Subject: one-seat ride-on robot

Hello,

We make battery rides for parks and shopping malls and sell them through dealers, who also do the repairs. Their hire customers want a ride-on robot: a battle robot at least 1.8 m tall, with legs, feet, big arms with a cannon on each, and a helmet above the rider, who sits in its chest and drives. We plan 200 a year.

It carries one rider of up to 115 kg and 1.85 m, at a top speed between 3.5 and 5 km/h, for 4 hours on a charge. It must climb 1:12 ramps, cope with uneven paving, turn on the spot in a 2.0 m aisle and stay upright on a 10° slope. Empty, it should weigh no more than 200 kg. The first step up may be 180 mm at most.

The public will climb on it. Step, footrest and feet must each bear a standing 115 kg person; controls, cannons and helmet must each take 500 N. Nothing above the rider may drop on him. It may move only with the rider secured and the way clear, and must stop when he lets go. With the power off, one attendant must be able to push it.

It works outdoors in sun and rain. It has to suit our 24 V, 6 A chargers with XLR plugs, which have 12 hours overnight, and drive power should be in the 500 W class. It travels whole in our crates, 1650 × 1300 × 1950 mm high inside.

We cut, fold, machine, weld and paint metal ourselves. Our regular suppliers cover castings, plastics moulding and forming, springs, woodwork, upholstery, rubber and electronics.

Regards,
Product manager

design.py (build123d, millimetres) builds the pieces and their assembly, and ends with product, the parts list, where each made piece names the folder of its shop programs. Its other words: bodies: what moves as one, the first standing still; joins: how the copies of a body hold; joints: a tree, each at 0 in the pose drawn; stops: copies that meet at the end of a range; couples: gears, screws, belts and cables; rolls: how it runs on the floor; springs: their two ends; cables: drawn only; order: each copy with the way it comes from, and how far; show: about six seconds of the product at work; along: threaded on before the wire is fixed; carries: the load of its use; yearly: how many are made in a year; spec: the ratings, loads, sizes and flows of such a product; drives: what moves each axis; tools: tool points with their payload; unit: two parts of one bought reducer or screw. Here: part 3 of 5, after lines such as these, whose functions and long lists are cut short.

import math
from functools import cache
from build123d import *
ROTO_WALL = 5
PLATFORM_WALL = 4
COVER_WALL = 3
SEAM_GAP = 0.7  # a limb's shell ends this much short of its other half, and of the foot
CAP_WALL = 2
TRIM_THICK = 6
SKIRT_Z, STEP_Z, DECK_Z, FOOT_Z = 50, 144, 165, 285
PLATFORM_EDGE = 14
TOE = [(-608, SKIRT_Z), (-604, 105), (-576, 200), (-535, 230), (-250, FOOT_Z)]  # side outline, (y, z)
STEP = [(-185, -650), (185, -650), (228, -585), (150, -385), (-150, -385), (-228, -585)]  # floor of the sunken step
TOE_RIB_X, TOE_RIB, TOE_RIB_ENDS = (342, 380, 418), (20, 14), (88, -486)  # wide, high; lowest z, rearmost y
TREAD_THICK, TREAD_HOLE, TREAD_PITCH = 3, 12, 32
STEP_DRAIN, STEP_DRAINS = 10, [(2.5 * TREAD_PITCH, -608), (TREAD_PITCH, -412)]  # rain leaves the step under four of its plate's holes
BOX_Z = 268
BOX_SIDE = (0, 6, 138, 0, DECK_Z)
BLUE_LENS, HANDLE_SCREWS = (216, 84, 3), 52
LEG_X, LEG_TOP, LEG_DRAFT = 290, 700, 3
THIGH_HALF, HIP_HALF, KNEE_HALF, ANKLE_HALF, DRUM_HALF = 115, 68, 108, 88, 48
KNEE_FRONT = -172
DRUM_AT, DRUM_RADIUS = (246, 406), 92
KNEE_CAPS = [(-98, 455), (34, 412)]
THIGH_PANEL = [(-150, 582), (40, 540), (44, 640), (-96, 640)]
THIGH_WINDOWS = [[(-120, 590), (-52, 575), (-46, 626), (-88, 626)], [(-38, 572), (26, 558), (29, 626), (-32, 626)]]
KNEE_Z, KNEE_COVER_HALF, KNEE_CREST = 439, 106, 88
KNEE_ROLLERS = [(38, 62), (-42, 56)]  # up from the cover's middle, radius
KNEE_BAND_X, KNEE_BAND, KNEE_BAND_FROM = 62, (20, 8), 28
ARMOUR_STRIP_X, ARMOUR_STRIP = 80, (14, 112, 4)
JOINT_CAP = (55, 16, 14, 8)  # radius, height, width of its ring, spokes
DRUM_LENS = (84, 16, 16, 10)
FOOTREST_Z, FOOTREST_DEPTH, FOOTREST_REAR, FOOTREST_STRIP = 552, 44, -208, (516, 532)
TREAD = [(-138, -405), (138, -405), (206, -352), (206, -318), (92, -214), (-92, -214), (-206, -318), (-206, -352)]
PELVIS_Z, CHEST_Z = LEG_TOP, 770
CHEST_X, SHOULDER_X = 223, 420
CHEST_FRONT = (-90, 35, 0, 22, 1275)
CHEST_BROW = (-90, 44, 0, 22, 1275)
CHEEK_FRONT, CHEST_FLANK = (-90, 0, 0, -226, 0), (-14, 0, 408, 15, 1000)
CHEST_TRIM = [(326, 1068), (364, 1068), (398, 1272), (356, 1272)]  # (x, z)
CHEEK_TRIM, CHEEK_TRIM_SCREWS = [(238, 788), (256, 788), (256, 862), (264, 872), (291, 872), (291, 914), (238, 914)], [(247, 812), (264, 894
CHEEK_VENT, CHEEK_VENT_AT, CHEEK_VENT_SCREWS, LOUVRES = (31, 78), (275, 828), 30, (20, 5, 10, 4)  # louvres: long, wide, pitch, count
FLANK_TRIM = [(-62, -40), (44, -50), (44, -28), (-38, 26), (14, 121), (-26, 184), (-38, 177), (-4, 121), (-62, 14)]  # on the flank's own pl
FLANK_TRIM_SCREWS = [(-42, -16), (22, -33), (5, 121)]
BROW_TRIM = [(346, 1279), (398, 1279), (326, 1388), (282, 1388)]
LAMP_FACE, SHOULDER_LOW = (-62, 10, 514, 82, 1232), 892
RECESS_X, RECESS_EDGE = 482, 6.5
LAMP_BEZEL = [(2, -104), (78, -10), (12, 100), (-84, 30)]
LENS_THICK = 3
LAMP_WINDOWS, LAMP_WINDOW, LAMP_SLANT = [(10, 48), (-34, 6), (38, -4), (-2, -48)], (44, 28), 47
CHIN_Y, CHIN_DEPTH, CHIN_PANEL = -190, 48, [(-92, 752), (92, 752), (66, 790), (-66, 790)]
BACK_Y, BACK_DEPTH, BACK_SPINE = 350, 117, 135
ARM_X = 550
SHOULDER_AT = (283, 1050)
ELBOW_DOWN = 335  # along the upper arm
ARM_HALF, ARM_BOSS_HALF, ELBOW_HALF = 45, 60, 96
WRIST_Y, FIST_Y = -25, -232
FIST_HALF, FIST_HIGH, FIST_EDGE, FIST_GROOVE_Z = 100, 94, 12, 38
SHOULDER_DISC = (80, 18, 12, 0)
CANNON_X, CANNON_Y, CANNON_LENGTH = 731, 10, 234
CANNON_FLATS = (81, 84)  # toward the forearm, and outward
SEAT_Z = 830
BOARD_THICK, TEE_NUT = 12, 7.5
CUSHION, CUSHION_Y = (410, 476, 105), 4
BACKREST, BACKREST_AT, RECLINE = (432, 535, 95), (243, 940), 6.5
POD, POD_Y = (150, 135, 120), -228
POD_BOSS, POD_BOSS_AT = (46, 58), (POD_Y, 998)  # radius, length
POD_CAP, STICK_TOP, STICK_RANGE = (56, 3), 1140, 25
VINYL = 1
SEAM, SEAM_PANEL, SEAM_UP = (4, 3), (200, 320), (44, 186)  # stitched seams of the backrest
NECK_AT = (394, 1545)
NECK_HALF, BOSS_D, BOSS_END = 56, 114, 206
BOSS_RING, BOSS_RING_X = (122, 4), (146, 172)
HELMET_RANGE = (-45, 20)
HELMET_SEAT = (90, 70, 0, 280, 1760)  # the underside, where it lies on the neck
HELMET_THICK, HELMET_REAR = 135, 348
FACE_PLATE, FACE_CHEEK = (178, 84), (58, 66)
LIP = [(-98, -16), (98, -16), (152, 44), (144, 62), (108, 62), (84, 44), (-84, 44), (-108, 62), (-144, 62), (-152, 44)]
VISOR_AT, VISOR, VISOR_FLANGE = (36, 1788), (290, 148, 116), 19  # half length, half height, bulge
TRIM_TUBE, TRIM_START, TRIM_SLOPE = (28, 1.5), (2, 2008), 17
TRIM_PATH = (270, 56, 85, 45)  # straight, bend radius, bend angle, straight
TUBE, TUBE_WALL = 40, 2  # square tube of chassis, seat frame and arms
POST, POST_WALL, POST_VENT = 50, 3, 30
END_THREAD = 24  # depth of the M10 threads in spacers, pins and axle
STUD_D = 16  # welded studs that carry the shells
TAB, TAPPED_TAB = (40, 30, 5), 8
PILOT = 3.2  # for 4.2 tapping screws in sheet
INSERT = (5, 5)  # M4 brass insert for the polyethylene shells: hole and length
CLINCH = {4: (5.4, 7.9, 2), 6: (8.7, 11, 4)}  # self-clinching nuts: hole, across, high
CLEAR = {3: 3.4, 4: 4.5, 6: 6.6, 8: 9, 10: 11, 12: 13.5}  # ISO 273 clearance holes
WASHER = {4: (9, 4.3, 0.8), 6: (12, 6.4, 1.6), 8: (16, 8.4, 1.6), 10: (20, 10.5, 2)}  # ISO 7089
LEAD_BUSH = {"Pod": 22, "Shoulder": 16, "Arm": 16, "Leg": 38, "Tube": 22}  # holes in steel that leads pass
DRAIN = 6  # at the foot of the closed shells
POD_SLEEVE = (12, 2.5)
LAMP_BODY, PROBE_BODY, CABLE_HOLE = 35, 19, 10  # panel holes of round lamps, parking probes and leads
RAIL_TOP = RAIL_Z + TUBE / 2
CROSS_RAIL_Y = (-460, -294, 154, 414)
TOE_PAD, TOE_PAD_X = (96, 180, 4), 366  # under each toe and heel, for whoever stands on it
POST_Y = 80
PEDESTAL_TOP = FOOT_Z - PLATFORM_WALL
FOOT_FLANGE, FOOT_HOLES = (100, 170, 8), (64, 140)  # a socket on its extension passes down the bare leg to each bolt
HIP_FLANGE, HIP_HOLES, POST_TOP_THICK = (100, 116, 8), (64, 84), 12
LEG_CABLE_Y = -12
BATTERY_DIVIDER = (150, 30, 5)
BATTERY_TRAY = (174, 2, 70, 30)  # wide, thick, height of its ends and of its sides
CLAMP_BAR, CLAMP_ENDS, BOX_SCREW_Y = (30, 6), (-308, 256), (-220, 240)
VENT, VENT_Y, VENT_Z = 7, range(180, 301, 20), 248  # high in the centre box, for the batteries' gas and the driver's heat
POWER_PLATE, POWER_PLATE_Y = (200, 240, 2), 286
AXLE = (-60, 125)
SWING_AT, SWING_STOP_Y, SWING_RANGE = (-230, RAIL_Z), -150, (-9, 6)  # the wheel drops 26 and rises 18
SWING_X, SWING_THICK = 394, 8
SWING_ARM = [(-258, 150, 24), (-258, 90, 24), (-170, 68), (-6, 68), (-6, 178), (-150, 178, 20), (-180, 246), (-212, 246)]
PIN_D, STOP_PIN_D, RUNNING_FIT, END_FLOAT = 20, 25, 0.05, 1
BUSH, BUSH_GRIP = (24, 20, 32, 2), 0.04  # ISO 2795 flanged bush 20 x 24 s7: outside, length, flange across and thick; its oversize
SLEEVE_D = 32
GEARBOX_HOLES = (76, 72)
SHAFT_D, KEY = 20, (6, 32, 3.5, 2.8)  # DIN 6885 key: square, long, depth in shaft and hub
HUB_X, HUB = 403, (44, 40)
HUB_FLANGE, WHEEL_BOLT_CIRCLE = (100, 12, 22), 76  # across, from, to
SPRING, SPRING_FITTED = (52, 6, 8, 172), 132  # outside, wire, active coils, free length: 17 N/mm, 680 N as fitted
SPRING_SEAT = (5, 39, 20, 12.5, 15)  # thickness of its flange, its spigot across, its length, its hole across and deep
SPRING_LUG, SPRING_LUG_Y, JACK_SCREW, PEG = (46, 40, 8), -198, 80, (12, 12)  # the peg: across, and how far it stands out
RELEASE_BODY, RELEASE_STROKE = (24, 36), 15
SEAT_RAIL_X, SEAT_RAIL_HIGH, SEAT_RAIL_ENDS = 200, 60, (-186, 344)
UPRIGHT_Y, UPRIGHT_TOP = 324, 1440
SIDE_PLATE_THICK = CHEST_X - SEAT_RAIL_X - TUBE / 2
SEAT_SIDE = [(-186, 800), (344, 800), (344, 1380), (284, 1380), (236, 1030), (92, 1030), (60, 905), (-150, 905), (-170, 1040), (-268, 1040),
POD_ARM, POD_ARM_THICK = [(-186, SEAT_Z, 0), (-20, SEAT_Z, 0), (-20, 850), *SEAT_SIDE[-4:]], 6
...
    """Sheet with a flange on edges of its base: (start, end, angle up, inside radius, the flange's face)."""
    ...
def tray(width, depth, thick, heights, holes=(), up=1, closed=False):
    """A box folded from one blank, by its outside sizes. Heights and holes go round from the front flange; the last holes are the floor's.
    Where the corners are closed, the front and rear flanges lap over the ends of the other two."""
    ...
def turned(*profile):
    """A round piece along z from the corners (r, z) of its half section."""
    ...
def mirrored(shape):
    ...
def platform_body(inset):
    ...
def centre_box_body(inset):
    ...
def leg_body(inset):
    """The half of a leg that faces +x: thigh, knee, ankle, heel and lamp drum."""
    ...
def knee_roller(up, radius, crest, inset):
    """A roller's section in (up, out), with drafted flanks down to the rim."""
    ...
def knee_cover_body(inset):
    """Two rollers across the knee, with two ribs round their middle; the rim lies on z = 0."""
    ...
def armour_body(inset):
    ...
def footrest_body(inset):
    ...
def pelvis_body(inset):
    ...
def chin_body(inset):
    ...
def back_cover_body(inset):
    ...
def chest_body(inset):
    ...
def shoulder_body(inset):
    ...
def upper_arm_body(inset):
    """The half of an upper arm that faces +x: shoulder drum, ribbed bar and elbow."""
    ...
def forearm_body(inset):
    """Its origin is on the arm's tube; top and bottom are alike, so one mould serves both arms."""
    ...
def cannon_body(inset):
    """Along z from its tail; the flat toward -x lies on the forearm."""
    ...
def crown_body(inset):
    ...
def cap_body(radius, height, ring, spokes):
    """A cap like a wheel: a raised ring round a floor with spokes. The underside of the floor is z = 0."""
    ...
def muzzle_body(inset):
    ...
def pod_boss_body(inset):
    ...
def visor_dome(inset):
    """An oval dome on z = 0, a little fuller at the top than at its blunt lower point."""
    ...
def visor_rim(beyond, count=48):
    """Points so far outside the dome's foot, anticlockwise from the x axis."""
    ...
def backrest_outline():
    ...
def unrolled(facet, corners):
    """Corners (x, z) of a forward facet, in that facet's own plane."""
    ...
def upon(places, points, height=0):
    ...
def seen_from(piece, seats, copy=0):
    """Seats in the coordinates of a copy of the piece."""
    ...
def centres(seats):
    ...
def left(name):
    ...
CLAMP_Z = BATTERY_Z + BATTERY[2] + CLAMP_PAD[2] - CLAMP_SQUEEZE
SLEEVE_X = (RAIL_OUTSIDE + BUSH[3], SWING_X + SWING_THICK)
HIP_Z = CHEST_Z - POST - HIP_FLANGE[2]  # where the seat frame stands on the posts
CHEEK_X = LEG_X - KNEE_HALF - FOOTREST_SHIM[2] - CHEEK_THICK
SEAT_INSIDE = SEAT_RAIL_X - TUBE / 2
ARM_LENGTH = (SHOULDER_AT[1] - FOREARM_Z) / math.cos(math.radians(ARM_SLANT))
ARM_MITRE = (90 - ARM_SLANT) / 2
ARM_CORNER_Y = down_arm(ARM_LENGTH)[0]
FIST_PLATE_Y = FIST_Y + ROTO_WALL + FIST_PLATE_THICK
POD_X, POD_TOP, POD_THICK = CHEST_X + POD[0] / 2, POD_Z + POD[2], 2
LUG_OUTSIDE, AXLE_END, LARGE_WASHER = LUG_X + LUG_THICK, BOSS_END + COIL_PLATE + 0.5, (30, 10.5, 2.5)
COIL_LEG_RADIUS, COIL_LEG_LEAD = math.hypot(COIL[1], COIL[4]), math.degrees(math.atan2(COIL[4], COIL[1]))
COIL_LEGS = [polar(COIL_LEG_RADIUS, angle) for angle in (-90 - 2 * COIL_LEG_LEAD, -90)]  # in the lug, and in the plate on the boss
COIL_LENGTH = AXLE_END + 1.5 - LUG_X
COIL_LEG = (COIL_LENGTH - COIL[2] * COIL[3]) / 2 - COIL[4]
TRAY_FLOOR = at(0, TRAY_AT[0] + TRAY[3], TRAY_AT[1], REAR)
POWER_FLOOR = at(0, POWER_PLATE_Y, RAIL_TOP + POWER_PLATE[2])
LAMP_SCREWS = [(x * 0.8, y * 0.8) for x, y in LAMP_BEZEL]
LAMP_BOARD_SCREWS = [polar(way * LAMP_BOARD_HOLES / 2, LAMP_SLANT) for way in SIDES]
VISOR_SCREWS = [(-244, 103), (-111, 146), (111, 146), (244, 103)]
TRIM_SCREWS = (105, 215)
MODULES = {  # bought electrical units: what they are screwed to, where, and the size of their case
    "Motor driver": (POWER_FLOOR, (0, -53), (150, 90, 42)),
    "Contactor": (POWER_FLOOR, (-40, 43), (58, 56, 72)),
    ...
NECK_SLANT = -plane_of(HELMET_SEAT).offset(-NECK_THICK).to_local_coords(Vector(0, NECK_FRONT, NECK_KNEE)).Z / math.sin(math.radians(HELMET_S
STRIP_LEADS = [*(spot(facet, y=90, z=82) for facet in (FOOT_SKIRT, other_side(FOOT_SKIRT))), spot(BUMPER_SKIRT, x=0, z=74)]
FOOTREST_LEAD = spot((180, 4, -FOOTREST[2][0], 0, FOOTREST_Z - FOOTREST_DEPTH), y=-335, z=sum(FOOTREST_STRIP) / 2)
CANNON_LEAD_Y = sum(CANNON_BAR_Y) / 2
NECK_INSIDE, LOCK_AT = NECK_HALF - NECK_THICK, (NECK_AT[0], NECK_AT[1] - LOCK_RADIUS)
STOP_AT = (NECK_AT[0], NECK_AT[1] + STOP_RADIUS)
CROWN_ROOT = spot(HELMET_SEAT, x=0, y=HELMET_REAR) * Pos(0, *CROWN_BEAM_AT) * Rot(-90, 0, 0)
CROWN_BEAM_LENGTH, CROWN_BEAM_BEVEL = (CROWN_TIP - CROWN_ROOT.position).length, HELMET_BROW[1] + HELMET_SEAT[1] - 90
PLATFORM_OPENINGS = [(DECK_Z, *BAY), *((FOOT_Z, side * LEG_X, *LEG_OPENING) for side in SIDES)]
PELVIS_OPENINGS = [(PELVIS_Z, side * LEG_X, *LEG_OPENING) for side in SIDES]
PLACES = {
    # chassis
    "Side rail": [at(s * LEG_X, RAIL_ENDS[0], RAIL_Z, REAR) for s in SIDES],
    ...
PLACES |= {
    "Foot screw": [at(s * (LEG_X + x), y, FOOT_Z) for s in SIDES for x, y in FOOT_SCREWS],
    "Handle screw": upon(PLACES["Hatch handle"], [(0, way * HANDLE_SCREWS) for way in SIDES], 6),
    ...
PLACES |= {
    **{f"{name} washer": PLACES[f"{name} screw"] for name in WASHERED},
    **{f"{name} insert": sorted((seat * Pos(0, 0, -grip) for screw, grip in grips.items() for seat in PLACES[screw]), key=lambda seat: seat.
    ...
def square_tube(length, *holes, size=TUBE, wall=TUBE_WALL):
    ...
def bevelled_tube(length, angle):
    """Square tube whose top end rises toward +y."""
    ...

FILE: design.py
def make_spring_peg():
    return length_of(circle(PEG[0]), TUBE + PEG[1])


def make_battery_tray():
    """Four holes drain it; through the middle two the divider is plug-welded from below."""
    width, thick, ends, sides = BATTERY_TRAY
    length = CROSS_RAIL_Y[2] - CROSS_RAIL_Y[1] - TUBE
    return tray(width, length, thick, (ends, sides, ends, sides), [(), (), (), (), [(10, [*oblong(120, 360), (45, 0), (-45, 0)])]])


def make_battery_divider():
    return plate(outline(oblong(*BATTERY_DIVIDER[:2]), 2), BATTERY_DIVIDER[2])


def make_clamp_post():
    return stud(CLAMP_Z - RAIL_TOP, 8)


def make_power_plate():
    pilots = [seat for name, (floor, where, size) in MODULES.items() if floor is POWER_FLOOR for seat in PLACES[f"{name} screw"]]
    return plate(outline(oblong(*POWER_PLATE[:2]), 8), POWER_PLATE[2], (PILOT, centres(seen_from("Power plate", pilots))))


def make_clamp_bar():
    bar = oblong(CLAMP_BAR[0], CLAMP_ENDS[1] - CLAMP_ENDS[0], 0, sum(CLAMP_ENDS) / 2)
    return plate(outline(bar, 6), CLAMP_BAR[1], (CLEAR[8], centres(PLACES["Clamp post"])))


def make_box_stud():
    return stud(BOX_Z - COVER_WALL - CLAMP_Z - CLAMP_BAR[1], 6)


# ================================================================ drives

def make_swing_arm():
    """A bell crank: the spring pushes its upright arm to the rear, and the slot on the stop pin limits the swing."""
    slot = arc_slot((0, 0), SWING_STOP_Y - SWING_AT[0], -SWING_RANGE[1], -SWING_RANGE[0], STOP_PIN_D)
    return plate(outline(SWING_ARM, 10), SWING_THICK, (SLEEVE_D, [SWING_AT]), (slot, [SWING_AT]), (HUB[0] + 4, [AXLE]), (CLEAR[8], oblong(*GEARBOX_HOLES, *AXLE)))


def make_spring_lug():
    """Its jack screw is backed off to put the spring in slack, and then wound in to set the load on the tyre."""
    (width, height, thick), root = SPRING_LUG, SWING_X - TOE_PAD_X
    return plate(outline([(root - width, -height / 2), (root, -height / 2, 0), (root, height / 2, 0), (root - width, height / 2)], 14), thick, (12, [(0, 0)]))


def make_spring_seat():
    """The spring lies on z = 0; the blind hole takes the peg or the tip of the jack screw."""
    flange, spigot, length, hole, deep = SPRING_SEAT
    rim, top = SPRING[0] / 2, length - flange
    return turned((hole / 2, -flange), (rim, -flange), (rim, 0), (spigot / 2, 0), (spigot / 2, top - 2), (spigot / 2 - 2, top), (0, top), (0, deep - flange), (hole / 2, deep - flange))


def make_swing_sleeve():
    """Reamed 24 H7 after welding, for two ISO 2795 bushes."""
    return length_of(circle(SLEEVE_D, BUSH[0]), SLEEVE_X[1] - SLEEVE_X[0])


def make_drive_spring():
    return length_of(circle(SPRING[0], SPRING[0] - 2 * SPRING[1]), SPRING_FITTED)


def make_wheel_hub():
    """Bore 20 with a keyway to DIN 6885."""
    bore, boss, rim, length = SHAFT_D / 2, HUB[0] / 2, HUB_FLANGE[0] / 2, HUB[1]
    low, high = HUB_FLANGE[1:]
    with BuildPart() as hub:
        add(turned((bore + 0.5, 0), (boss - 1, 0), (boss, 1), (boss, low), (rim - 1, low), (rim, low + 1), (rim, high - 1), (rim - 1, high),
                   (boss, high), (boss, length - 1), (boss - 1, length), (bore + 0.5, length), (bore, length - 0.5), (bore, 0.5)))
        Box(bore + KEY[3], KEY[0], length, align=(Align.MIN, Align.CENTER, Align.MIN), mode=Mode.SUBTRACT)
        with PolarLocations(WHEEL_BOLT_CIRCLE / 2, 4, 45):
            Hole(4)
    return hub.part


# ================================================================ platform

def make_platform():
    return shell(platform_body, PLATFORM_WALL, [at(0, 0, SKIRT_Z)], openings=PLATFORM_OPENINGS,
                 holes=[(CLEAR[6], PLACES["Step screw"] + PLACES["Foot screw"]), (PROBE_BODY, PLACES["Base probe"]), (CABLE_HOLE, STRIP_LEADS),
                        (RELEASE_BODY[0] + 1, PLACES["Release body"]), (STEP_DRAIN, [at(s * x, y, STEP_Z) for s in SIDES for x, y in STEP_DRAINS])])


def tread_plate(corners, inset, screws):
    """Aluminium plate with staggered holes for grip."""
    face, field = outline(corners, 16 + inset, inset), outline(corners, 30 + inset, inset + 16)
    grid = [((column + row % 2 / 2) * TREAD_PITCH, round(field.center().Y) + row * 28) for row in range(-5, 6) for column in range(-8, 8)]
    holes = [p for p in grid if field.is_inside(p) and all(math.dist(p, screw) > 18 for screw in screws)]
    return plate(face, TREAD_THICK, (CLEAR[6], screws), (TREAD_HOLE, holes))


def make_step_plate():
    return tread_plate(STEP, 6, centres(PLACES["Step screw"]))


def make_toe_rib():
    toe, (low, rear) = [(TOE[-1][0], SKIRT_Z), *reversed(TOE)], TOE_RIB_ENDS
    with BuildPart() as rib:
        with BuildSketch():
            add(outline(toe, PLATFORM_EDGE, -TOE_RIB[1]))
            add(outline(toe, PLATFORM_EDGE), mode=Mode.SUBTRACT)
            with Locations(*outline(toe, 0, PLATFORM_EDGE).vertices()):  # relieved at the bends, so that it beds on the flats
                Circle(PLATFORM_EDGE + 1, mode=Mode.SUBTRACT)
            Polygon((-640, low + 14), (-590, low - 6), (rear + 12, 225), (rear - 16, 285), (-640, 285), align=None, mode=Mode.INTERSECT)
        extrude(amount=TOE_RIB[0], dir=UP)
    return rib.part


def make_centre_box():
    vents = [spot(facet, y=y, z=VENT_Z) for facet in (BOX_SIDE, other_side(BOX_SIDE)) for y in VENT_Y]
    return shell(centre_box_body, COVER_WALL, [at(0, 0, DECK_Z)],
                 [(CLEAR[6], PLACES["Box screw"]), (CLEAR[4], PLACES["Handle screw"] + PLACES["Lens screw"], 12), (VENT, vents),
                  (60, [seat * Rot(180, 0, 0) for seat in PLACES["Blue lamp"]]), (SWITCH_BODY + 1, PLACES["Main switch"]), (SOCKET_BODY + 1, PLACES["Charge socket"])])


def make_blue_lens():
    return plate(outline(oblong(*BLUE_LENS[:2]), 6), BLUE_LENS[2], (CLEAR[4], centres(seen_from("Blue lens", PLACES["Lens screw"]))))


# ================================================================ legs

def make_leg_post():
    foot = PEDESTAL_TOP + FOOT_FLANGE[2]
    return square_tube(HIP_Z - POST_TOP_THICK - foot, (STUD_D, THIGH_SPACER_Z - foot, LEFT), size=POST, wall=POST_WALL)


def make_foot_flange():
    """The notch clears the bush of the leads."""
    return plate(outline(oblong(*FOOT_FLANGE[:2]), 10), FOOT_FLANGE[2], (CLEAR[12], oblong(*FOOT_HOLES)), (POST_VENT, [(0, 0)]), (LEAD_BUSH["Leg"] + 6, [(0, LEG_CABLE_Y - POST_Y)]))


def make_post_top():
    return plate(outline(oblong(*HIP_FLANGE[:2]), 10), POST_TOP_THICK, (12, oblong(*HIP_HOLES)), (POST_VENT, [(0, 0)]))


def make_leg_plate():
    """Its front edges lie square to the studs of knee cover and armour."""
    front, rear, (low, high) = KNEE_FRONT - KNEE_CREST + COVER_WALL + COVER_STUD, POST_Y - POST / 2, LEG_PLATE_Z
    edge = PLACES["Armour stud"][1]
    slant, top = Plane(edge), (edge * Pos(0, 14, 0)).position
    knee_z = slant.origin.Z + (front - slant.origin.Y) * slant.y_dir.Z / slant.y_dir.Y
    corners = [(front, low), (rear, low, 0), (rear, high, 0), (top.Y, top.Z, 3), (front, knee_z)]
    return plate(outline(corners, 4), LEG_PLATE_THICK, (SPACER[0], KNEE_CAPS), (outline(LEG_WINDOW, 8), [(0, 0)]))


def make_knee_stub():
    return square_tube(KNEE_STAY_X - POST / 2, size=POST, wall=POST_WALL)


def make_knee_stay():
    """It carries the knee spacers at their inner ends, where the footrest bolts on."""
    return plate(outline(KNEE_STAY, 8), KNEE_STAY_THICK, (SPACER[0], KNEE_CAPS))


def stepped_spacer(length):
    """The shoulders hold two shells apart; each end is tapped M10."""
    body, end = SPACER[0] / 2, SPACER[1] / 2
    half = [(0, 0), (end - 0.5, 0), (end, 0.5), (end, COVER_WALL), (body - 0.5, COVER_WALL), (body, COVER_WALL + 0.5)]
    with BuildPart() as spacer:
        add(turned(*half, *((r, length - z) for r, z in reversed(half))))
        tap(10, [at(0, 0, length), at(0, 0, 0, DOWN)], END_THREAD)
    return spacer.part


def make_knee_spacer():
    return stepped_spacer(2 * KNEE_HALF)


def make_thigh_spacer():
    return stud(2 * (THIGH_HALF - COVER_WALL), 8, both_ends=True)


def make_cover_stud():
    return stud(COVER_STUD, 8)


@cache
def make_leg_half_left():
    studs = seen_from("Leg half left", left("Knee screw") + left("Armour screw"))
    return shell(leg_body, COVER_WALL, [at(SEAM_GAP, 0, 0, LEFT), at(0, 0, FOOT_Z + SEAM_GAP), at(0, 0, LEG_TOP, DOWN)],
                 [(SPACER[1] + 0.5, [across(1, KNEE_HALF, *cap) for cap in KNEE_CAPS]), (CLEAR[8], [across(1, THIGH_HALF, POST_Y, THIGH_SPACER_Z)]),
                  (LAMP_BODY + 3, [across(1, DRUM_HALF, *DRUM_AT)]), (CABLE_HOLE, [across(1, KNEE_HALF, *FOOTREST_CABLE)]), (STUD_D + 2, studs, COVER_STUD)])


def make_leg_half_right():
    return mirrored(make_leg_half_left())


def make_knee_cover():
    return shell(knee_cover_body, COVER_WALL, [Pos()], [(CLEAR[8], seen_from("Knee cover", left("Knee screw")))])


def make_knee_band():
    with BuildPart() as band:
        with BuildSketch():
            for inset, mode in ((-KNEE_BAND[1], Mode.ADD), (0, Mode.SUBTRACT)):
                add([knee_roller(up, radius, KNEE_CREST, inset) for up, radius in KNEE_ROLLERS], mode=mode)
            split(bisect_by=Plane.XZ.offset(-KNEE_BAND_FROM), keep=Keep.BOTTOM)
        extrude(amount=KNEE_BAND[0], dir=UP)
    return band.part


def make_thigh_armour():
    return shell(armour_body, CAP_WALL, [Pos()], [(CLEAR[8], seen_from("Thigh armour", left("Armour screw")))])


def make_armour_strip():
    return plate(outline(oblong(*ARMOUR_STRIP[:2]), 4), ARMOUR_STRIP[2])


def make_thigh_panel():
    return plate(outline(THIGH_PANEL, 8), TRIM_THICK, *((outline(window, 5), [(0, 0)]) for window in THIGH_WINDOWS))


def cap(size, *holes):
    return shell(cap_body(*size), CAP_WALL, [Pos()], [(diameter, [at(x, y, CAP_WALL) for x, y in points]) for diameter, points in holes])


def make_joint_cap():
    return cap(JOINT_CAP, (CLEAR[10], [(0, 0)]))


def make_drum_lens():
    return cap(DRUM_LENS, (LAMP_BODY, [(0, 0)]))


# ================================================================ footrest

def make_footrest_cheek():
    return plate(outline(CHEEK, 12), CHEEK_THICK, (CLEAR[10], KNEE_CAPS))


def make_footrest_beam():
    return square_tube(2 * CHEEK_X)


def make_footrest_bearer():
    return square_tube(FOOTREST_BEARER[1], *((STUD_D, FOOTREST_BEAM[0] + TUBE / 2 - y, LEFT) for y in STIRRUP_BOLT_Y))


def make_stirrup_stud():
    """Welded into the bearer and dressed flush, for the stirrup's bolt."""
    return stud(TUBE, 8)


def make_stirrup():
    """Folded from one sheet; the bolts draw its sides in to the footrest's bearers."""
    depth, thick, radius, lip = STIRRUP
    width = 2 * (FOOTREST_BEARER[0] + TUBE / 2 - radius)
    lip_width, bolt_up = width - 4 * thick, FOOTREST_BEAM[1] + TUBE - STIRRUP_Z - thick - radius
    corners = oblong(width, depth)
    grip = [((column + row % 2 / 2) * TREAD_PITCH, row * 28) for row in range(-2, 3) for column in range(-2, 3 - row % 2)]
    sides = [pierced(outline([(way * x, *rest) for x, *rest in STIRRUP_SIDE], 8), (CLEAR[8], [(way * (STIRRUP_Y - y), bolt_up) for y in STIRRUP_BOLT_Y]))
             for way in SIDES]
    return folded(pierced(outline(corners), (TREAD_HOLE, grip)), thick,
                  (*oblong(lip_width, depth)[:2], -90, radius, outline(oblong(lip_width, lip, 0, lip / 2))),
                  (corners[1], corners[2], 90, radius, sides[0]), (corners[3], corners[0], 90, radius, sides[1]))


def make_footrest_deck():
    return plate(outline(TREAD, 16), DECK_THICK, (CLEAR[6], centres(PLACES["Tread screw"])), (outline(oblong(56, 130), 12), [(0, -310)]))


def make_footrest_shell():
    return shell(footrest_body, COVER_WALL, [at(0, 0, FOOTREST_Z - FOOTREST_DEPTH), at(0, FOOTREST_REAR, 0, FRONT)],
                 [(CLEAR[6], PLACES["Tread screw"]), (CABLE_HOLE, [FOOTREST_LEAD])])


def make_footrest_tread():
    return tread_plate(TREAD, 0, centres(PLACES["Tread screw"]))


# ================================================================ seat frame

def make_hip_flange():
    return plate(outline(oblong(*HIP_FLANGE[:2]), 10), HIP_FLANGE[2], (CLEAR[12], oblong(*HIP_HOLES)), (POST_VENT, [(0, 0)]))


def make_hip_beam():
    return square_tube(-2 * PLACES["Hip beam"][0].position.X, size=POST, wall=POST_WALL)


def make_seat_rail():
    return length_of(box_section(TUBE, SEAT_RAIL_HIGH, TUBE_WALL), SEAT_RAIL_ENDS[1] - SEAT_RAIL_ENDS[0])


def make_seat_cross_rail():
    return square_tube(2 * SEAT_INSIDE)


def make_back_upright():
    return square_tube(UPRIGHT_TOP - SEAT_Z)


def make_seat_side():
    return plate(outline(SEAT_SIDE, 12), SIDE_PLATE_THICK, (SHOULDER_TUBE[0], [SHOULDER_AT]), (LEAD_BUSH["Shoulder"], [SHOULDER_CABLE]), (CLEAR[4], CHEST_SCREWS),
                 (CLEAR[6], POD_SCREWS), (LEAD_BUSH["Pod"] + 1.5, [POD_CABLE]), (CLEAR[10], [BELT_AT]), (outline(SIDE_WINDOW, 20), [(0, 0)]))


def make_pod_arm():
    """It stands on the seat rail and backs the seat side, for a rider who leans on the pod."""
    return plate(outline(POD_ARM, 12), POD_ARM_THICK, (CLEAR[6], POD_SCREWS), (LEAD_BUSH["Pod"] + 6, [POD_CABLE]), (12, CHEST_SCREWS[:1]))


def make_shoulder_tube():
    """The hole at the middle lets the arms' leads in."""
    bolts = [(SPIGOT_BOLT_HOLE, SHOULDER_TUBE_END + side * x, REAR) for side in SIDES for x in SPIGOT_BOLT_X]
    return length_of(circle(SHOULDER_TUBE[0], SHOULDER_TUBE[0] - 2 * SHOULDER_TUBE[1]), 2 * SHOULDER_TUBE_END, *bolts, (LEAD_BUSH["Tube"], SHOULDER_TUBE_END, LEFT, 40))


def make_shoulder_stud():
    return stud(RECESS_X - ROTO_WALL - CHEST_X, 8)


def make_backrest_strap():
    return plate(outline(oblong(2 * (CHEST_X - SIDE_PLATE_THICK), STRAP[0])), STRAP[1], (CLEAR[6], [(side * BACKREST_SCREW_X, 0) for side in SIDES]))


def make_seat_tab():
    return plate(outline(oblong(*TAB[:2]), 2), TAB[2], (CLEAR[6], [(0, 0)]))


def make_pelvis_stud():
    return stud(PELVIS_STUD_TOP - PELVIS_Z - COVER_WALL, 8)


def make_chin_stud():
    return stud(SEAT_RAIL_ENDS[0] - CHIN_Y + CHIN_DEPTH - COVER_WALL, 8)


def make_back_stud():
    return stud(BACK_Y + BACK_DEPTH - COVER_WALL - PLACES["Back stud"][0].position.Y, 8)


def make_belt_boss():
    return stud(BELT_BOSS[1], 10, section=circle(BELT_BOSS[0]))


def make_neck_lug():
    """Its foot grips the cross rail on three sides. The slot takes the head of the stop screw, and so ends the helmet's swing."""
    with BuildSketch() as blank:
        add([outline(LUG), Pos(NECK_AT) * circle(LUG_D)])
    slot = arc_slot(NECK_AT, STOP_RADIUS, 90 + HELMET_RANGE[0], 90 + HELMET_RANGE[1], CAP_HEAD[8])
    return plate(blank.sketch.face(), LUG_THICK, (PIN_D + 0.3, [NECK_AT]), (slot, [(0, 0)]), (LOCK_THREAD + 1, [LOCK_AT]), (COIL_HOLE, [Vector(NECK_AT) + COIL_LEGS[0]]))


def make_lock_boss():
    return stud(LOCK_BOSS[1], LOCK_THREAD, section=circle(LOCK_BOSS[0]))


def make_control_tray():
    pilots = [seat for name, (floor, where, size) in MODULES.items() if floor is TRAY_FLOOR for seat in PLACES[f"{name} screw"]]
    holes = [(PILOT, centres(seen_from("Control tray", pilots))), (4.2, centres(seen_from("Control tray", PLACES["Board standoff"])))]
    return tray(*TRAY[:2], TRAY[3], [TRAY[2]] * 4, [(), (), (), (), holes])


# ================================================================ torso

def make_pelvis():
    access = [at(x, y, PELVIS_Z, DOWN) for x, y in centres(PLACES["Seat tab"])]
    return shell(pelvis_body, COVER_WALL, [at(0, 0, CHEST_Z, DOWN)], openings=PELVIS_OPENINGS,
                 holes=[(CLEAR[8], PLACES["Pelvis screw"]), (14, access), (CLEAR[4], PLACES["Card reader screw"] + PLACES["Stop screw"]),
                        (CABLE_HOLE, PLACES["Stop box"] + PLACES["Card reader"])])


def make_chin():
    return shell(chin_body, COVER_WALL, [at(0, CHIN_Y, 0, FRONT)], [(CLEAR[8], PLACES["Chin screw"])])


def shoulder_ways(x):
    """Holes from x inward for the shoulder tube and the lamp's lead."""
    return [(SHOULDER_TUBE[0] + 1, [across(1, x, *SHOULDER_AT)], x - CHEST_X + 1), (20, [across(1, SHOULDER_X + 8, *SHOULDER_CABLE)], SHOULDER_X - CHEST_X + 9)]


@cache
def make_chest_left():
    studs = [across(1, SHOULDER_X, UPRIGHT_Y, z) for z in SHOULDER_STUD_Z]
    return shell(chest_body, ROTO_WALL, holes=[*shoulder_ways(SHOULDER_X), (STUD_D + 1, studs, SHOULDER_X - CHEST_X + 1), (INSERT[0], left("Chest insert"), 8),
                                               (DRAIN, [at(LEG_X, 200, CHEST_Z, DOWN)])])


def make_chest_right():
    return mirrored(make_chest_left())


def trim_plate(facet, corners, name):
    return plate(outline(unrolled(facet, corners), 4), TRIM_THICK, (CLEAR[4], centres(seen_from(name, left(f"{name} screw")))))


def make_chest_trim():
    return trim_plate(CHEST_FRONT, CHEST_TRIM, "Chest trim")

def make_cheek_trim():
    return trim_plate(CHEEK_FRONT, CHEEK_TRIM, "Cheek trim")


def make_cheek_vent():
    length, width, pitch, count = LOUVRES
    slots = [(0, (k - (count - 1) / 2) * pitch) for k in range(count)]
    return plate(outline(oblong(*CHEEK_VENT), 6), TRIM_THICK, (outline(oblong(length, width), 1.5), slots), (CLEAR[4], [(0, way * CHEEK_VENT_SCREWS) for way in SIDES]))


def make_flank_trim():
    return plate(outline(FLANK_TRIM, 4), TRIM_THICK, (CLEAR[4], FLANK_TRIM_SCREWS))


def make_brow_trim():
    return trim_plate(CHEST_BROW, BROW_TRIM, "Brow trim")


@cache
def make_shoulder_left():
    studs = [across(1, SHOULDER_X, UPRIGHT_Y, z, -1) for z in SHOULDER_STUD_Z]
    return shell(shoulder_body, ROTO_WALL, holes=[*shoulder_ways(RECESS_X), (STUD_D + 1, studs), (CLEAR[8], left("Shoulder screw")),
                                                  (LAMP_WELL, [plane_of(LAMP_FACE).location], 7), (INSERT[0], left("Shoulder insert"), 8),
                                                  (DRAIN, [at(450, SHOULDER_AT[0], SHOULDER_LOW, DOWN)])])


def make_shoulder_right():
    return mirrored(make_shoulder_left())


def make_lamp_lens():
    return plate(outline(LAMP_BEZEL, 10), LENS_THICK, (CLEAR[4], LAMP_SCREWS), (CLEAR[3], LAMP_BOARD_SCREWS))


def make_lamp_bezel():
    window = Rot(0, 0, LAMP_SLANT) * outline(oblong(*LAMP_WINDOW), 8)
    return plate(outline(LAMP_BEZEL, 10), LENS_THICK, (CLEAR[4], LAMP_SCREWS), (CLEAR[3], LAMP_BOARD_SCREWS), (window, LAMP_WINDOWS))


def make_lamp_board():
    return plate(outline(oblong(*LAMP_BOARD)), PCB_THICK, (3.2, [(side * LAMP_BOARD_HOLES / 2, 0) for side in SIDES]))


def make_main_board():
    return plate(outline(oblong(*MAIN_BOARD)), PCB_THICK, (3.2, MAIN_BOARD_HOLES))


def make_back_cover():
    pattern = [(0, 0), *(polar(ring * GRILLE[1], 60 * k / ring) for ring in (1, 2) for k in range(6 * ring))]
    grille = upon([at(0, BACK_Y + BACK_SPINE, z, REAR) for z in SPEAKER_Z], pattern)
    notches = [at(side * (LUG_X + LUG_THICK / 2), LUG_NOTCH[1], UPRIGHT_TOP - COVER_WALL) for side in SIDES]
    return shell(back_cover_body, COVER_WALL, [at(0, BACK_Y, 0, REAR)],
                 [(CLEAR[8], PLACES["Back screw"]), (CLEAR[4], PLACES["Speaker screw"]), (GRILLE[0], grille), (LUG_NOTCH[0], notches)])


# ================================================================ seat and pods

def cushion_body(inset):
    return pad(oblong(*CUSHION[:2]), CUSHION[2], 2, 32, inset)


@cache
def backrest_body(inset):
    """Seams run round the middle panel, across it, and from its top corners up to the shoulders."""
    width, height = SEAM_PANEL
    runs = [((-width / 2, up), (width / 2, up)) for up in (*SEAM_UP, height)]
    runs += [((side * width / 2, height), end) for side in SIDES for end in ((side * width / 2, SEAM_UP[0]), (side * (width / 2 + 50), height + 80))]
    with BuildPart() as body:
        add(pad(backrest_outline(), BACKREST[2], 2, 32, inset))
        for start, end in runs:
            groove = pad(oblong(math.dist(start, end) + SEAM[0], SEAM[0]), 0, 40, 3, -inset, below=10)
            add(Pos(0, 0, BACKREST[2] - SEAM[1]) * flange_plane(start, end).location * Rot(180, 0, 0) * groove, mode=Mode.SUBTRACT)
    return body.part


def seat_foam(body, corners):
    """Moulded foam with a recess for its board."""
    with BuildPart() as foam:
        add(body(VINYL))
        split(bisect_by=Plane.XY)
        extrude(Pos(0, 0, BOARD_THICK) * outline(corners, 30, 14), BOARD_THICK, DOWN, taper=-3, mode=Mode.SUBTRACT)
    return foam.part


def seat_cover(body):
    """Vinyl leathercloth; its hem, turned under and stapled to the board, is left out"""
    with BuildPart() as cover:
        add(body(0))
        add(body(VINYL), mode=Mode.SUBTRACT)
        split(bisect_by=Plane.XY)
    return cover.part


def seat_board(corners, name):
    return plate(outline(corners, 30, 14.3), BOARD_THICK, (TEE_NUT, centres(seen_from(name, PLACES[f"{name} nut"]))))


def make_cushion():
    return seat_foam(cushion_body, oblong(*CUSHION[:2]))


def make_cushion_cover():
    return seat_cover(cushion_body)


def make_cushion_board():
    return seat_board(oblong(*CUSHION[:2]), "Cushion")


def make_backrest():
    return seat_foam(backrest_body, backrest_outline())


def make_backrest_cover():
    return seat_cover(backrest_body)


def make_backrest_board():
    return seat_board(backrest_outline(), "Backrest")


def make_pod_box():
    """One box serves both sides, so each side wall has all the holes. Its four corners are welded shut and dressed."""
    def on_wall(side, points):
        return [(side * (POD_Y - y), POD_TOP - 2 * POD_THICK - z) for y, z in points]

    walls = [[(CLINCH[6][0], on_wall(side, [POD_BOSS_AT, *POD_SCREWS])), (LEAD_BUSH["Pod"], on_wall(side, [POD_CABLE]))] for side in SIDES]
    rear = [(CLEAR[4], [(side * POD_FLOOR_SCREWS[0], POD[2] - 2 * POD_THICK - POD_FLOOR_SCREWS[1]) for side in SIDES])]
    front = [*rear, (outline(oblong(*BUTTON_BODY), 2), [(0, POD[2] - 2 * POD_THICK - BUTTON_Z)])]
    top = [(STICK_BODY, [(0, STICK_Y)]), (CLINCH[4][0], oblong(STICK_SCREWS, STICK_SCREWS, 0, STICK_Y))]
    return tray(*POD[:2], POD_THICK, [POD[2]] * 4, [front, walls[0], rear, walls[1], top], up=-1, closed=True)


def make_pod_floor():
    """It unscrews for the wiring; the hole drains the pod."""
    width, depth = (size - 2 * (POD_THICK + SHEET_ROOM) for size in POD[:2])
    corners, flat = oblong(width, depth - 4 * POD_THICK), POD_FLOOR_RIM - 2 * POD_THICK
    rim = pierced(outline(oblong(width, flat, 0, flat / 2)), (PILOT, [(side * POD_FLOOR_SCREWS[0], POD_FLOOR_SCREWS[1] - 2 * POD_THICK) for side in SIDES]))
    return folded(pierced(outline(corners), (DRAIN, [(0, -50)])), POD_THICK, *((*edge, 90, POD_THICK, rim) for edge in (corners[:2], corners[2:])))


def make_pod_sleeve():
    return length_of(circle(POD_SLEEVE[0], POD_SLEEVE[0] - 2 * POD_SLEEVE[1]), POD_BOSS[1] - COVER_WALL)


def make_pod_boss():
    return shell(pod_boss_body, COVER_WALL, [Pos()], [(CLEAR[6], [at(0, 0, POD_BOSS[1])])])


def make_pod_cap():
    return plate(circle(POD_CAP[0]), POD_CAP[1], (CLEAR[6], [(0, 0)]))


# ================================================================ arms

def mitred_tube(length, joint_z, *holes):
    """Square tube that meets its neighbour at the elbow; the inside of the corner is toward +y."""
    lean, way = math.tan(math.radians(ARM_MITRE)), -1 if joint_z else 1
    with BuildPart() as tube:
        add(Pos(0, 0, 0 if joint_z else -TUBE) * square_tube(length + TUBE))
        split(bisect_by=Plane((0, 0, joint_z), z_dir=(0, -lean, way)))
        for diameter, z in holes:
            drill(diameter, [at(TUBE / 2, 0, z, LEFT)], TUBE + 1)
    return tube.part


def make_arm_tube():
    length = ARM_OVERHANG + ARM_LENGTH
    return mitred_tube(length, length, *((STUD_D, ARM_OVERHANG + down) for down in (0, *ARM_SPACER_DOWN)), (SPACER[0], ARM_OVERHANG + ELBOW_DOWN))


def make_forearm_tube():
    return mitred_tube(ARM_CORNER_Y - FIST_PLATE_Y, 0, *((CANNON_SLEEVE[0], ARM_CORNER_Y - y) for y in CANNON_BAR_Y))


def make_fist_plate():
    return plate(outline(oblong(TUBE, TUBE), 2 * TUBE_WALL), FIST_PLATE_THICK, (6, [(0, way * FIST_SCREW_Z) for way in SIDES]))


def make_arm_spigot():
    return length_of(circle(SPIGOT[0], SPIGOT[0] - 2 * SPIGOT[1]), ARM_X - TUBE / 2 - SPIGOT_END, *((SPIGOT_BOLT_HOLE, x - SPIGOT_END, REAR) for x in SPIGOT_BOLT_X))


def make_arm_spacer():
    return stud(2 * (ARM_BOSS_HALF - COVER_WALL), 8, both_ends=True)


def make_elbow_spacer():
    return stepped_spacer(2 * ELBOW_HALF)


@cache
def make_arm_half_left():
    return shell(upper_arm_body, COVER_WALL, [at(SEAM_GAP, 0, 0, LEFT), at(0, WRIST_Y, 0, REAR)],
                 [(LAMP_BODY + 3, [across(1, ARM_BOSS_HALF, *SHOULDER_AT)]), (CLEAR[8], [across(1, ARM_BOSS_HALF, *down_arm(down)) for down in ARM_SPACER_DOWN]),
                  (SPACER[1] + 0.5, [across(1, ELBOW_HALF, *down_arm(ELBOW_DOWN))])])


def make_arm_half_right():
    return mirrored(make_arm_half_left())


def make_shoulder_disc():
    return cap(SHOULDER_DISC, (LAMP_BODY, [(0, 0)]), (CLEAR[8], [(0, down) for down in ARM_SPACER_DOWN]))


def make_forearm():
    return shell(forearm_body, ROTO_WALL, holes=[(TUBE_WAY, [at(0, WRIST_Y, 0, REAR)]), (CLEAR[6], seen_from("Forearm", left("Fist screw"))),
                                                 (CANNON_BAR + 1, [at(FIST_HALF, y, 0, LEFT) for y in CANNON_BAR_Y]), (CLEAR[8], seen_from("Forearm", left("Forearm screw"))),
                                                 (CABLE_HOLE, [at(FIST_HALF, CANNON_LEAD_Y, 0, LEFT)])])


def make_cannon_sleeve():
    return length_of(circle(*CANNON_SLEEVE), TUBE)


def make_cannon_bar():
    """It runs in one piece from the forearm's inner wall, through its sleeve in the arm's tube, to the cannon's outer wall."""
    return stud(CANNON_X + CANNON_FLATS[1] - ARM_X + FIST_HALF - 2 * ROTO_WALL, 8, both_ends=True, section=circle(CANNON_BAR))


def make_cannon():
    def inner_flat(*ys):
        return [at(-CANNON_FLATS[0], 0, CANNON_Y - y, RIGHT) for y in ys]

    return shell(cannon_body, ROTO_WALL, holes=[(CANNON_BAR + 1, inner_flat(*CANNON_BAR_Y)), (CABLE_HOLE, inner_flat(CANNON_LEAD_Y)),
                                                (CLEAR[8], seen_from("Cannon", left("Cannon screw"))), (INSERT[0], seen_from("Cannon", left("Cannon insert")), 8),
                                                (LAMP_BODY + 3, [at(0, 0, CANNON_LENGTH)])])


def make_muzzle():
    return shell(muzzle_body, CAP_WALL, [Pos()], [(LAMP_BODY, [at(0, 0, CAP_WALL)]), (CLEAR[4], [at(0, way * MUZZLE_SCREWS, CAP_WALL) for way in SIDES])])


# ================================================================ neck and helmet

def neck_strip(length, lower, upper_angle, upper):
    """A strip of the neck's width: a slanted middle, a leg down from it and a leg forward."""
    low, high = (NECK_BEND * math.tan(math.radians(angle / 2)) for angle in (45, upper_angle))
    leg = outline(oblong(2 * NECK_HALF, lower - low, 0, (lower - low) / 2))
    corners = oblong(2 * NECK_HALF, length - high - low, 0, (length - high + low) / 2)
    return folded(outline(corners), NECK_THICK, (*corners[:2], -45, NECK_BEND, leg), (*corners[2:], -upper_angle, NECK_BEND, upper))


def make_neck_front():
    half, length = NECK_TONGUE
    tongue = outline([(-NECK_HALF, 0, 0), (NECK_HALF, 0, 0), (half, 60), (half, length), (-half, length), (-half, 60)], 20)
    with BuildPart() as front:
        add(neck_strip(NECK_SLANT, NECK_KNEE - NECK_LOW, HELMET_SEAT[1] - 45, tongue))
        for seat in seen_from("Neck front", [spot(HELMET_SEAT, x=side * TONGUE_SCREW[0], y=TONGUE_SCREW[1]) for side in SIDES]):
            with BuildSketch(Plane(seat)) as slot:
                SlotOverall(TONGUE_SLOT[1], TONGUE_SLOT[0], rotation=90)
            extrude(slot.sketch, 2 * NECK_THICK, both=True, mode=Mode.SUBTRACT)
    return front.part


def make_neck_back():
    top = NECK_REAR - NECK_CHAMFER - NECK_BEND * math.tan(math.radians(22.5)) - NECK_BROW
    return neck_strip(NECK_CHAMFER * math.sqrt(2), NECK_TOP - NECK_CHAMFER - NECK_LOW, 45, outline(oblong(2 * NECK_HALF, top, 0, top / 2)))


def make_neck_side():
    """The quadrant under the axle has a hole for the lock pin at each of the helmet's places."""
    front, knee = NECK_FRONT + NECK_THICK, NECK_KNEE + NECK_THICK * math.tan(math.radians(22.5))
    under_crown = [(y, spot(HELMET_SEAT, x=0, y=y).position.Z - 0.5) for y in (HELMET_REAR + 2, front - 48)]
    corners = [(front, NECK_LOW), (NECK_REAR, NECK_LOW), (NECK_REAR, NECK_TOP - NECK_CHAMFER, NECK_BEND), (NECK_REAR - NECK_CHAMFER, NECK_TOP, NECK_BEND),
               (NECK_BROW, NECK_TOP), *under_crown, (front - 52, knee + 52), (front, knee, NECK_BEND + NECK_THICK)]
    with BuildSketch() as blank:
        add(Pos(NECK_AT) * circle(2 * LOCK_QUADRANT))
        with Locations((front, NECK_LOW)):
            Rectangle(2 * LOCK_QUADRANT, LOCK_QUADRANT, align=(Align.MIN, Align.MAX), mode=Mode.INTERSECT)
        fillet(blank.vertices().sort_by_distance((*NECK_AT, 0))[1:], 6)
        add(outline(corners))
    places = [polar(LOCK_RADIUS, -90 - angle, *NECK_AT) for angle in LOCK_ANGLES]
    return plate(blank.sketch.face(), NECK_THICK, (SLEEVE_D, [NECK_AT]), (CLEAR[8], [STOP_AT]), (LOCK_PIN[0] + 0.5, places))


def make_stop_stud():
    return stud(2 * NECK_INSIDE, 8, both_ends=True)


def make_neck_sleeve():
    """Reamed 24 H7 after welding, for two ISO 2795 bushes."""
    return length_of(circle(SLEEVE_D, BUSH[0]), 2 * NECK_HALF)


def make_neck_link():
    """A ring on the end of the boss, and an arch rolled from it to the neck. The spring goes in by the bore, the stop screw by the notch above it."""
    width, thick, straight, radius = LINK
    with BuildSketch() as eye:
        add([circle(BOSS_D), outline(oblong(width, straight, 0, straight / 2))])
    end = BOSS_END - NECK_HALF - thick - radius
    holes = (LINK_BORE, [(0, 0)]), (WASHER[8][0] + 2, [(0, STOP_RADIUS)]), (6, [(side * COIL_SCREW_RADIUS, 0) for side in SIDES])
    return folded(pierced(eye.sketch.face(), *holes), thick,
                  ((width / 2, straight), (-width / 2, straight), 90, radius, outline(oblong(width, end, 0, end / 2))))


def make_neck_boss():
    return length_of(circle(BOSS_D, BOSS_D - 2 * BOSS_WALL), BOSS_END - LINK[1] - PLACES["Neck boss"][0].position.X)


def make_boss_ring():
    return plate(circle(BOSS_RING[0], BOSS_D + 0.4), BOSS_RING[1])


def make_neck_axle():
    """Its ends are tapped M10 for the caps."""
    journal = (PIN_D - RUNNING_FIT) / 2
    half = [(journal, AXLE_END - 1), (journal - 1, AXLE_END), (0, AXLE_END)]
    with BuildPart() as axle:
        add(turned(*((r, -z) for r, z in reversed(half)), *half))
        tap(10, [at(0, 0, AXLE_END), at(0, 0, -AXLE_END, DOWN)], END_THREAD)
    return axle.part


def make_spring_arbor():
    """It guides the coil, and is the bush of the spring plate."""
    return length_of(circle(*ARBOR), AXLE_END - LUG_OUTSIDE)


def make_spring_plate():
    return plate(circle(BOSS_D, ARBOR[0] + 0.4), COIL_PLATE, (COIL_HOLE, COIL_LEGS[1:]), (CLEAR[6], [(side * COIL_SCREW_RADIUS, 0) for side in SIDES]))


@cache
def make_helmet_spring_left():
    """A coil with a leg along its axis at each end. It winds tighter as the helmet comes down, and is put in slack with the helmet open."""
    wire, radius, turns, pitch, bend = COIL
    start, low = -90 - COIL_LEG_LEAD, COIL_LEG + bend
    onward = Vector(polar(1, start + 90))
    with BuildPart() as spring:
        helix = Pos(0, 0, low) * Rot(0, 0, start) * Edge.make_helix(pitch, pitch, radius)
        coil = Solid.sweep(Plane(helix @ 0, z_dir=helix % 0) * circle(wire), helix, is_frenet=True)
        with Locations(*(Pos(0, 0, k * pitch) for k in range(turns))):
            add(coil)
        for leg, z, way in zip(COIL_LEGS, (0, COIL_LENGTH), SIDES):
            straight = Edge.make_line((*leg, z), (*leg, z + way * COIL_LEG))
            corner = Edge.make_tangent_arc(straight @ 1, (0, 0, way), straight @ 1 + (onward + Vector(UP)) * way * bend)
            sweep(Pos(straight @ 0) * circle(wire), Wire([straight, corner]))
            with Locations(corner @ 1):
                Sphere(wire / 2 + 0.05)
    return spring.part


def make_helmet_spring_right():
    return mirrored(make_helmet_spring_left())


def make_crown_bearer():
    return square_tube(2 * NECK_INSIDE)


def make_crown_beam():
    """It runs through the crown to its brow, and takes a pull on the beak."""
    return bevelled_tube(CROWN_BEAM_LENGTH, CROWN_BEAM_BEVEL)


def make_crown():
    return shell(crown_body, ROTO_WALL, holes=[(TUBE_WAY, [CROWN_ROOT * Rot(180, 0, 0)], 12), (CLEAR[6], PLACES["Crown screw"]), (INSERT[0], PLACES["Crown insert"], 8)])


def make_face_plate():
    return plate(outline(oblong(*FACE_PLATE), 10), TRIM_THICK, (CLEAR[4], centres(seen_from("Face plate", PLACES["Face screw"][:2]))))


def make_face_cheek():
    return plate(outline(oblong(*FACE_CHEEK), 8), TRIM_THICK, (CLEAR[4], centres(seen_from("Face cheek", PLACES["Face screw"][2:4]))))


def make_helmet_lip():
    return plate(outline(LIP, 8), TRIM_THICK, (CLEAR[4], centres(seen_from("Helmet lip", PLACES["Lip screw"]))))


def make_visor():
    with BuildPart() as visor:
        with BuildSketch():
            with BuildLine():
                Spline(visor_rim(VISOR_FLANGE), periodic=True)
            make_face()
        extrude(amount=COVER_WALL, dir=UP)
        add(visor_dome(0).split(Plane.XY.offset(COVER_WALL / 2)))
        add(visor_dome(COVER_WALL), mode=Mode.SUBTRACT)
        drill(CLEAR[4], [at(x, y, COVER_WALL) for x, y in VISOR_SCREWS], 4)
    return visor.part


def helmet_trim(side):
    """The screws go in by the larger holes, and seat on the wall that lies on the crown."""
    straight, radius, angle, tail = TRIM_PATH
    with BuildPart() as trim:
        with BuildLine() as path:
            run = Line((0, 0), (-straight, 0))
            bend = JernArc(run @ 1, run % 1, radius, angle)
            Line(bend @ 1, bend @ 1 + (bend % 1) * tail)
        sweep(SIDEWAYS * circle(TRIM_TUBE[0], TRIM_TUBE[0] - 2 * TRIM_TUBE[1]), path.wire())
        drill(CLEAR[4], [at(-reach, 0, TRIM_TUBE[0] / 2) for reach in TRIM_SCREWS], TRIM_TUBE[0] + 1)
        drill(TRIM_ACCESS, [at(-reach, 0, side * TRIM_TUBE[0] / 2, (0, 0, side)) for reach in TRIM_SCREWS], TRIM_TUBE[0] / 2)
    return trim.part


def make_helmet_trim_left():
    return helmet_trim(1)


def make_helmet_trim_right():
    return helmet_trim(-1)


# ================================================================ standard parts, to their catalogue sizes

HEXAGON = {4: (7, 2.8, 3.2, 5), 6: (10, 4, 5.2, 7), 8: (13, 5.3, 6.8, 9.2), 10: (16, 6.4, 8.4, 11.4), 12: (18, 7.5, 10.8, 14.4)}  # flats, head, nut, locknut
BUTTON_HEAD = {6: (10.5, 3.3), 8: (14, 4.4), 10: (17.5, 5.5)}
PAN_HEAD = {3: (5.6, 2.4), 4: (8, 3.1)}
CAP_HEAD = {6: 10, 8: 13}


def shank(size, length):
    return [(0, -length), (size / 2 - 0.1 * min(size, 6), -length), (size / 2, 0.1 * min(size, 6) - length), (size / 2, 0)]


def socket_screw(size, length, head):
    with BuildPart() as screw:
        add(turned(*shank(size, length), *head, (0, head[-1][1])))
        extrude(Pos(0, 0, head[-1][1]) * hexagon(size * 0.62), size / 3, DOWN, mode=Mode.SUBTRACT)
    return screw.part


def make_hex_bolt(size, length):
    with BuildPart() as bolt:
        add(turned(*shank(size, length), (0, 0)))
        extrude(hexagon(HEXAGON[size][0]), HEXAGON[size][1], UP)
    return bolt.part


def make_button_screw(size, length):
    r, high = BUTTON_HEAD[size][0] / 2, BUTTON_HEAD[size][1]
    return socket_screw(size, length, [(r, 0), (r, 0.15 * high), (0.9 * r, 0.4 * high), (0.44 * r, high)])


def make_cap_screw(size, length):
    return socket_screw(size, length, [(CAP_HEAD[size] / 2, 0), (CAP_HEAD[size] / 2, 0.9 * size), (0.45 * CAP_HEAD[size], size)])


def make_pan_screw(size, length):
    r, high = PAN_HEAD[size][0] / 2, PAN_HEAD[size][1]
    return turned(*shank(size, length), (r, 0), (r, 0.45 * high), (0.6 * r, high), (0, high))


def make_tapping_screw(length):
    return turned((0, -length), (0.4, -length), (2.1, 3.4 - length), (2.1, 0), (4, 0), (4, 2), (2.6, 3.5), (0, 3.5))


def make_nut(size):
    return plate(hexagon(HEXAGON[size][0]), HEXAGON[size][2], (size, [(0, 0)]))


def make_locknut(size):
    flats, _, nut, whole = HEXAGON[size]
    with BuildPart() as locknut:
        extrude(hexagon(flats), nut, UP)
        add(turned((0, nut), (0.47 * flats, nut), (0.4 * flats, whole), (0, whole)))
        Hole(size / 2)
    return locknut.part


def make_washer(outside, bore, thick):
    return length_of(circle(outside, bore), thick)


def flanged(bore, body, length, flange, thick):
    """A flange on z = 0, and its body below."""
    return turned((bore / 2, -length), (body / 2, -length), (body / 2, 0), (flange / 2, 0), (flange / 2, thick), (bore / 2, thick))


def make_bush():
    return flanged(PIN_D, BUSH[0] + BUSH_GRIP, *BUSH[1:])


def make_clinch_nut(size):
    return flanged(size, CLINCH[size][0], 0.9, *CLINCH[size][1:])


def make_insert():
    return turned((2, -INSERT[1]), (INSERT[0] / 2, -INSERT[1]), (INSERT[0] / 2, 0), (2, 0))


def make_tee_nut():
    return flanged(6, TEE_NUT, 9, 19, 1.5)


def make_hex_spacer():
    return plate(hexagon(5.5), BOARD_SPACER, (3, [(0, 0)]))


def make_shaft_key():
    with BuildPart() as key:
        with BuildSketch(Plane.YZ.offset(SHAFT_D / 2 - KEY[2])):
            with Locations((0, HUB[1] / 2)):
                SlotOverall(KEY[1], KEY[0], rotation=90)
        extrude(amount=KEY[0])
    return key.part
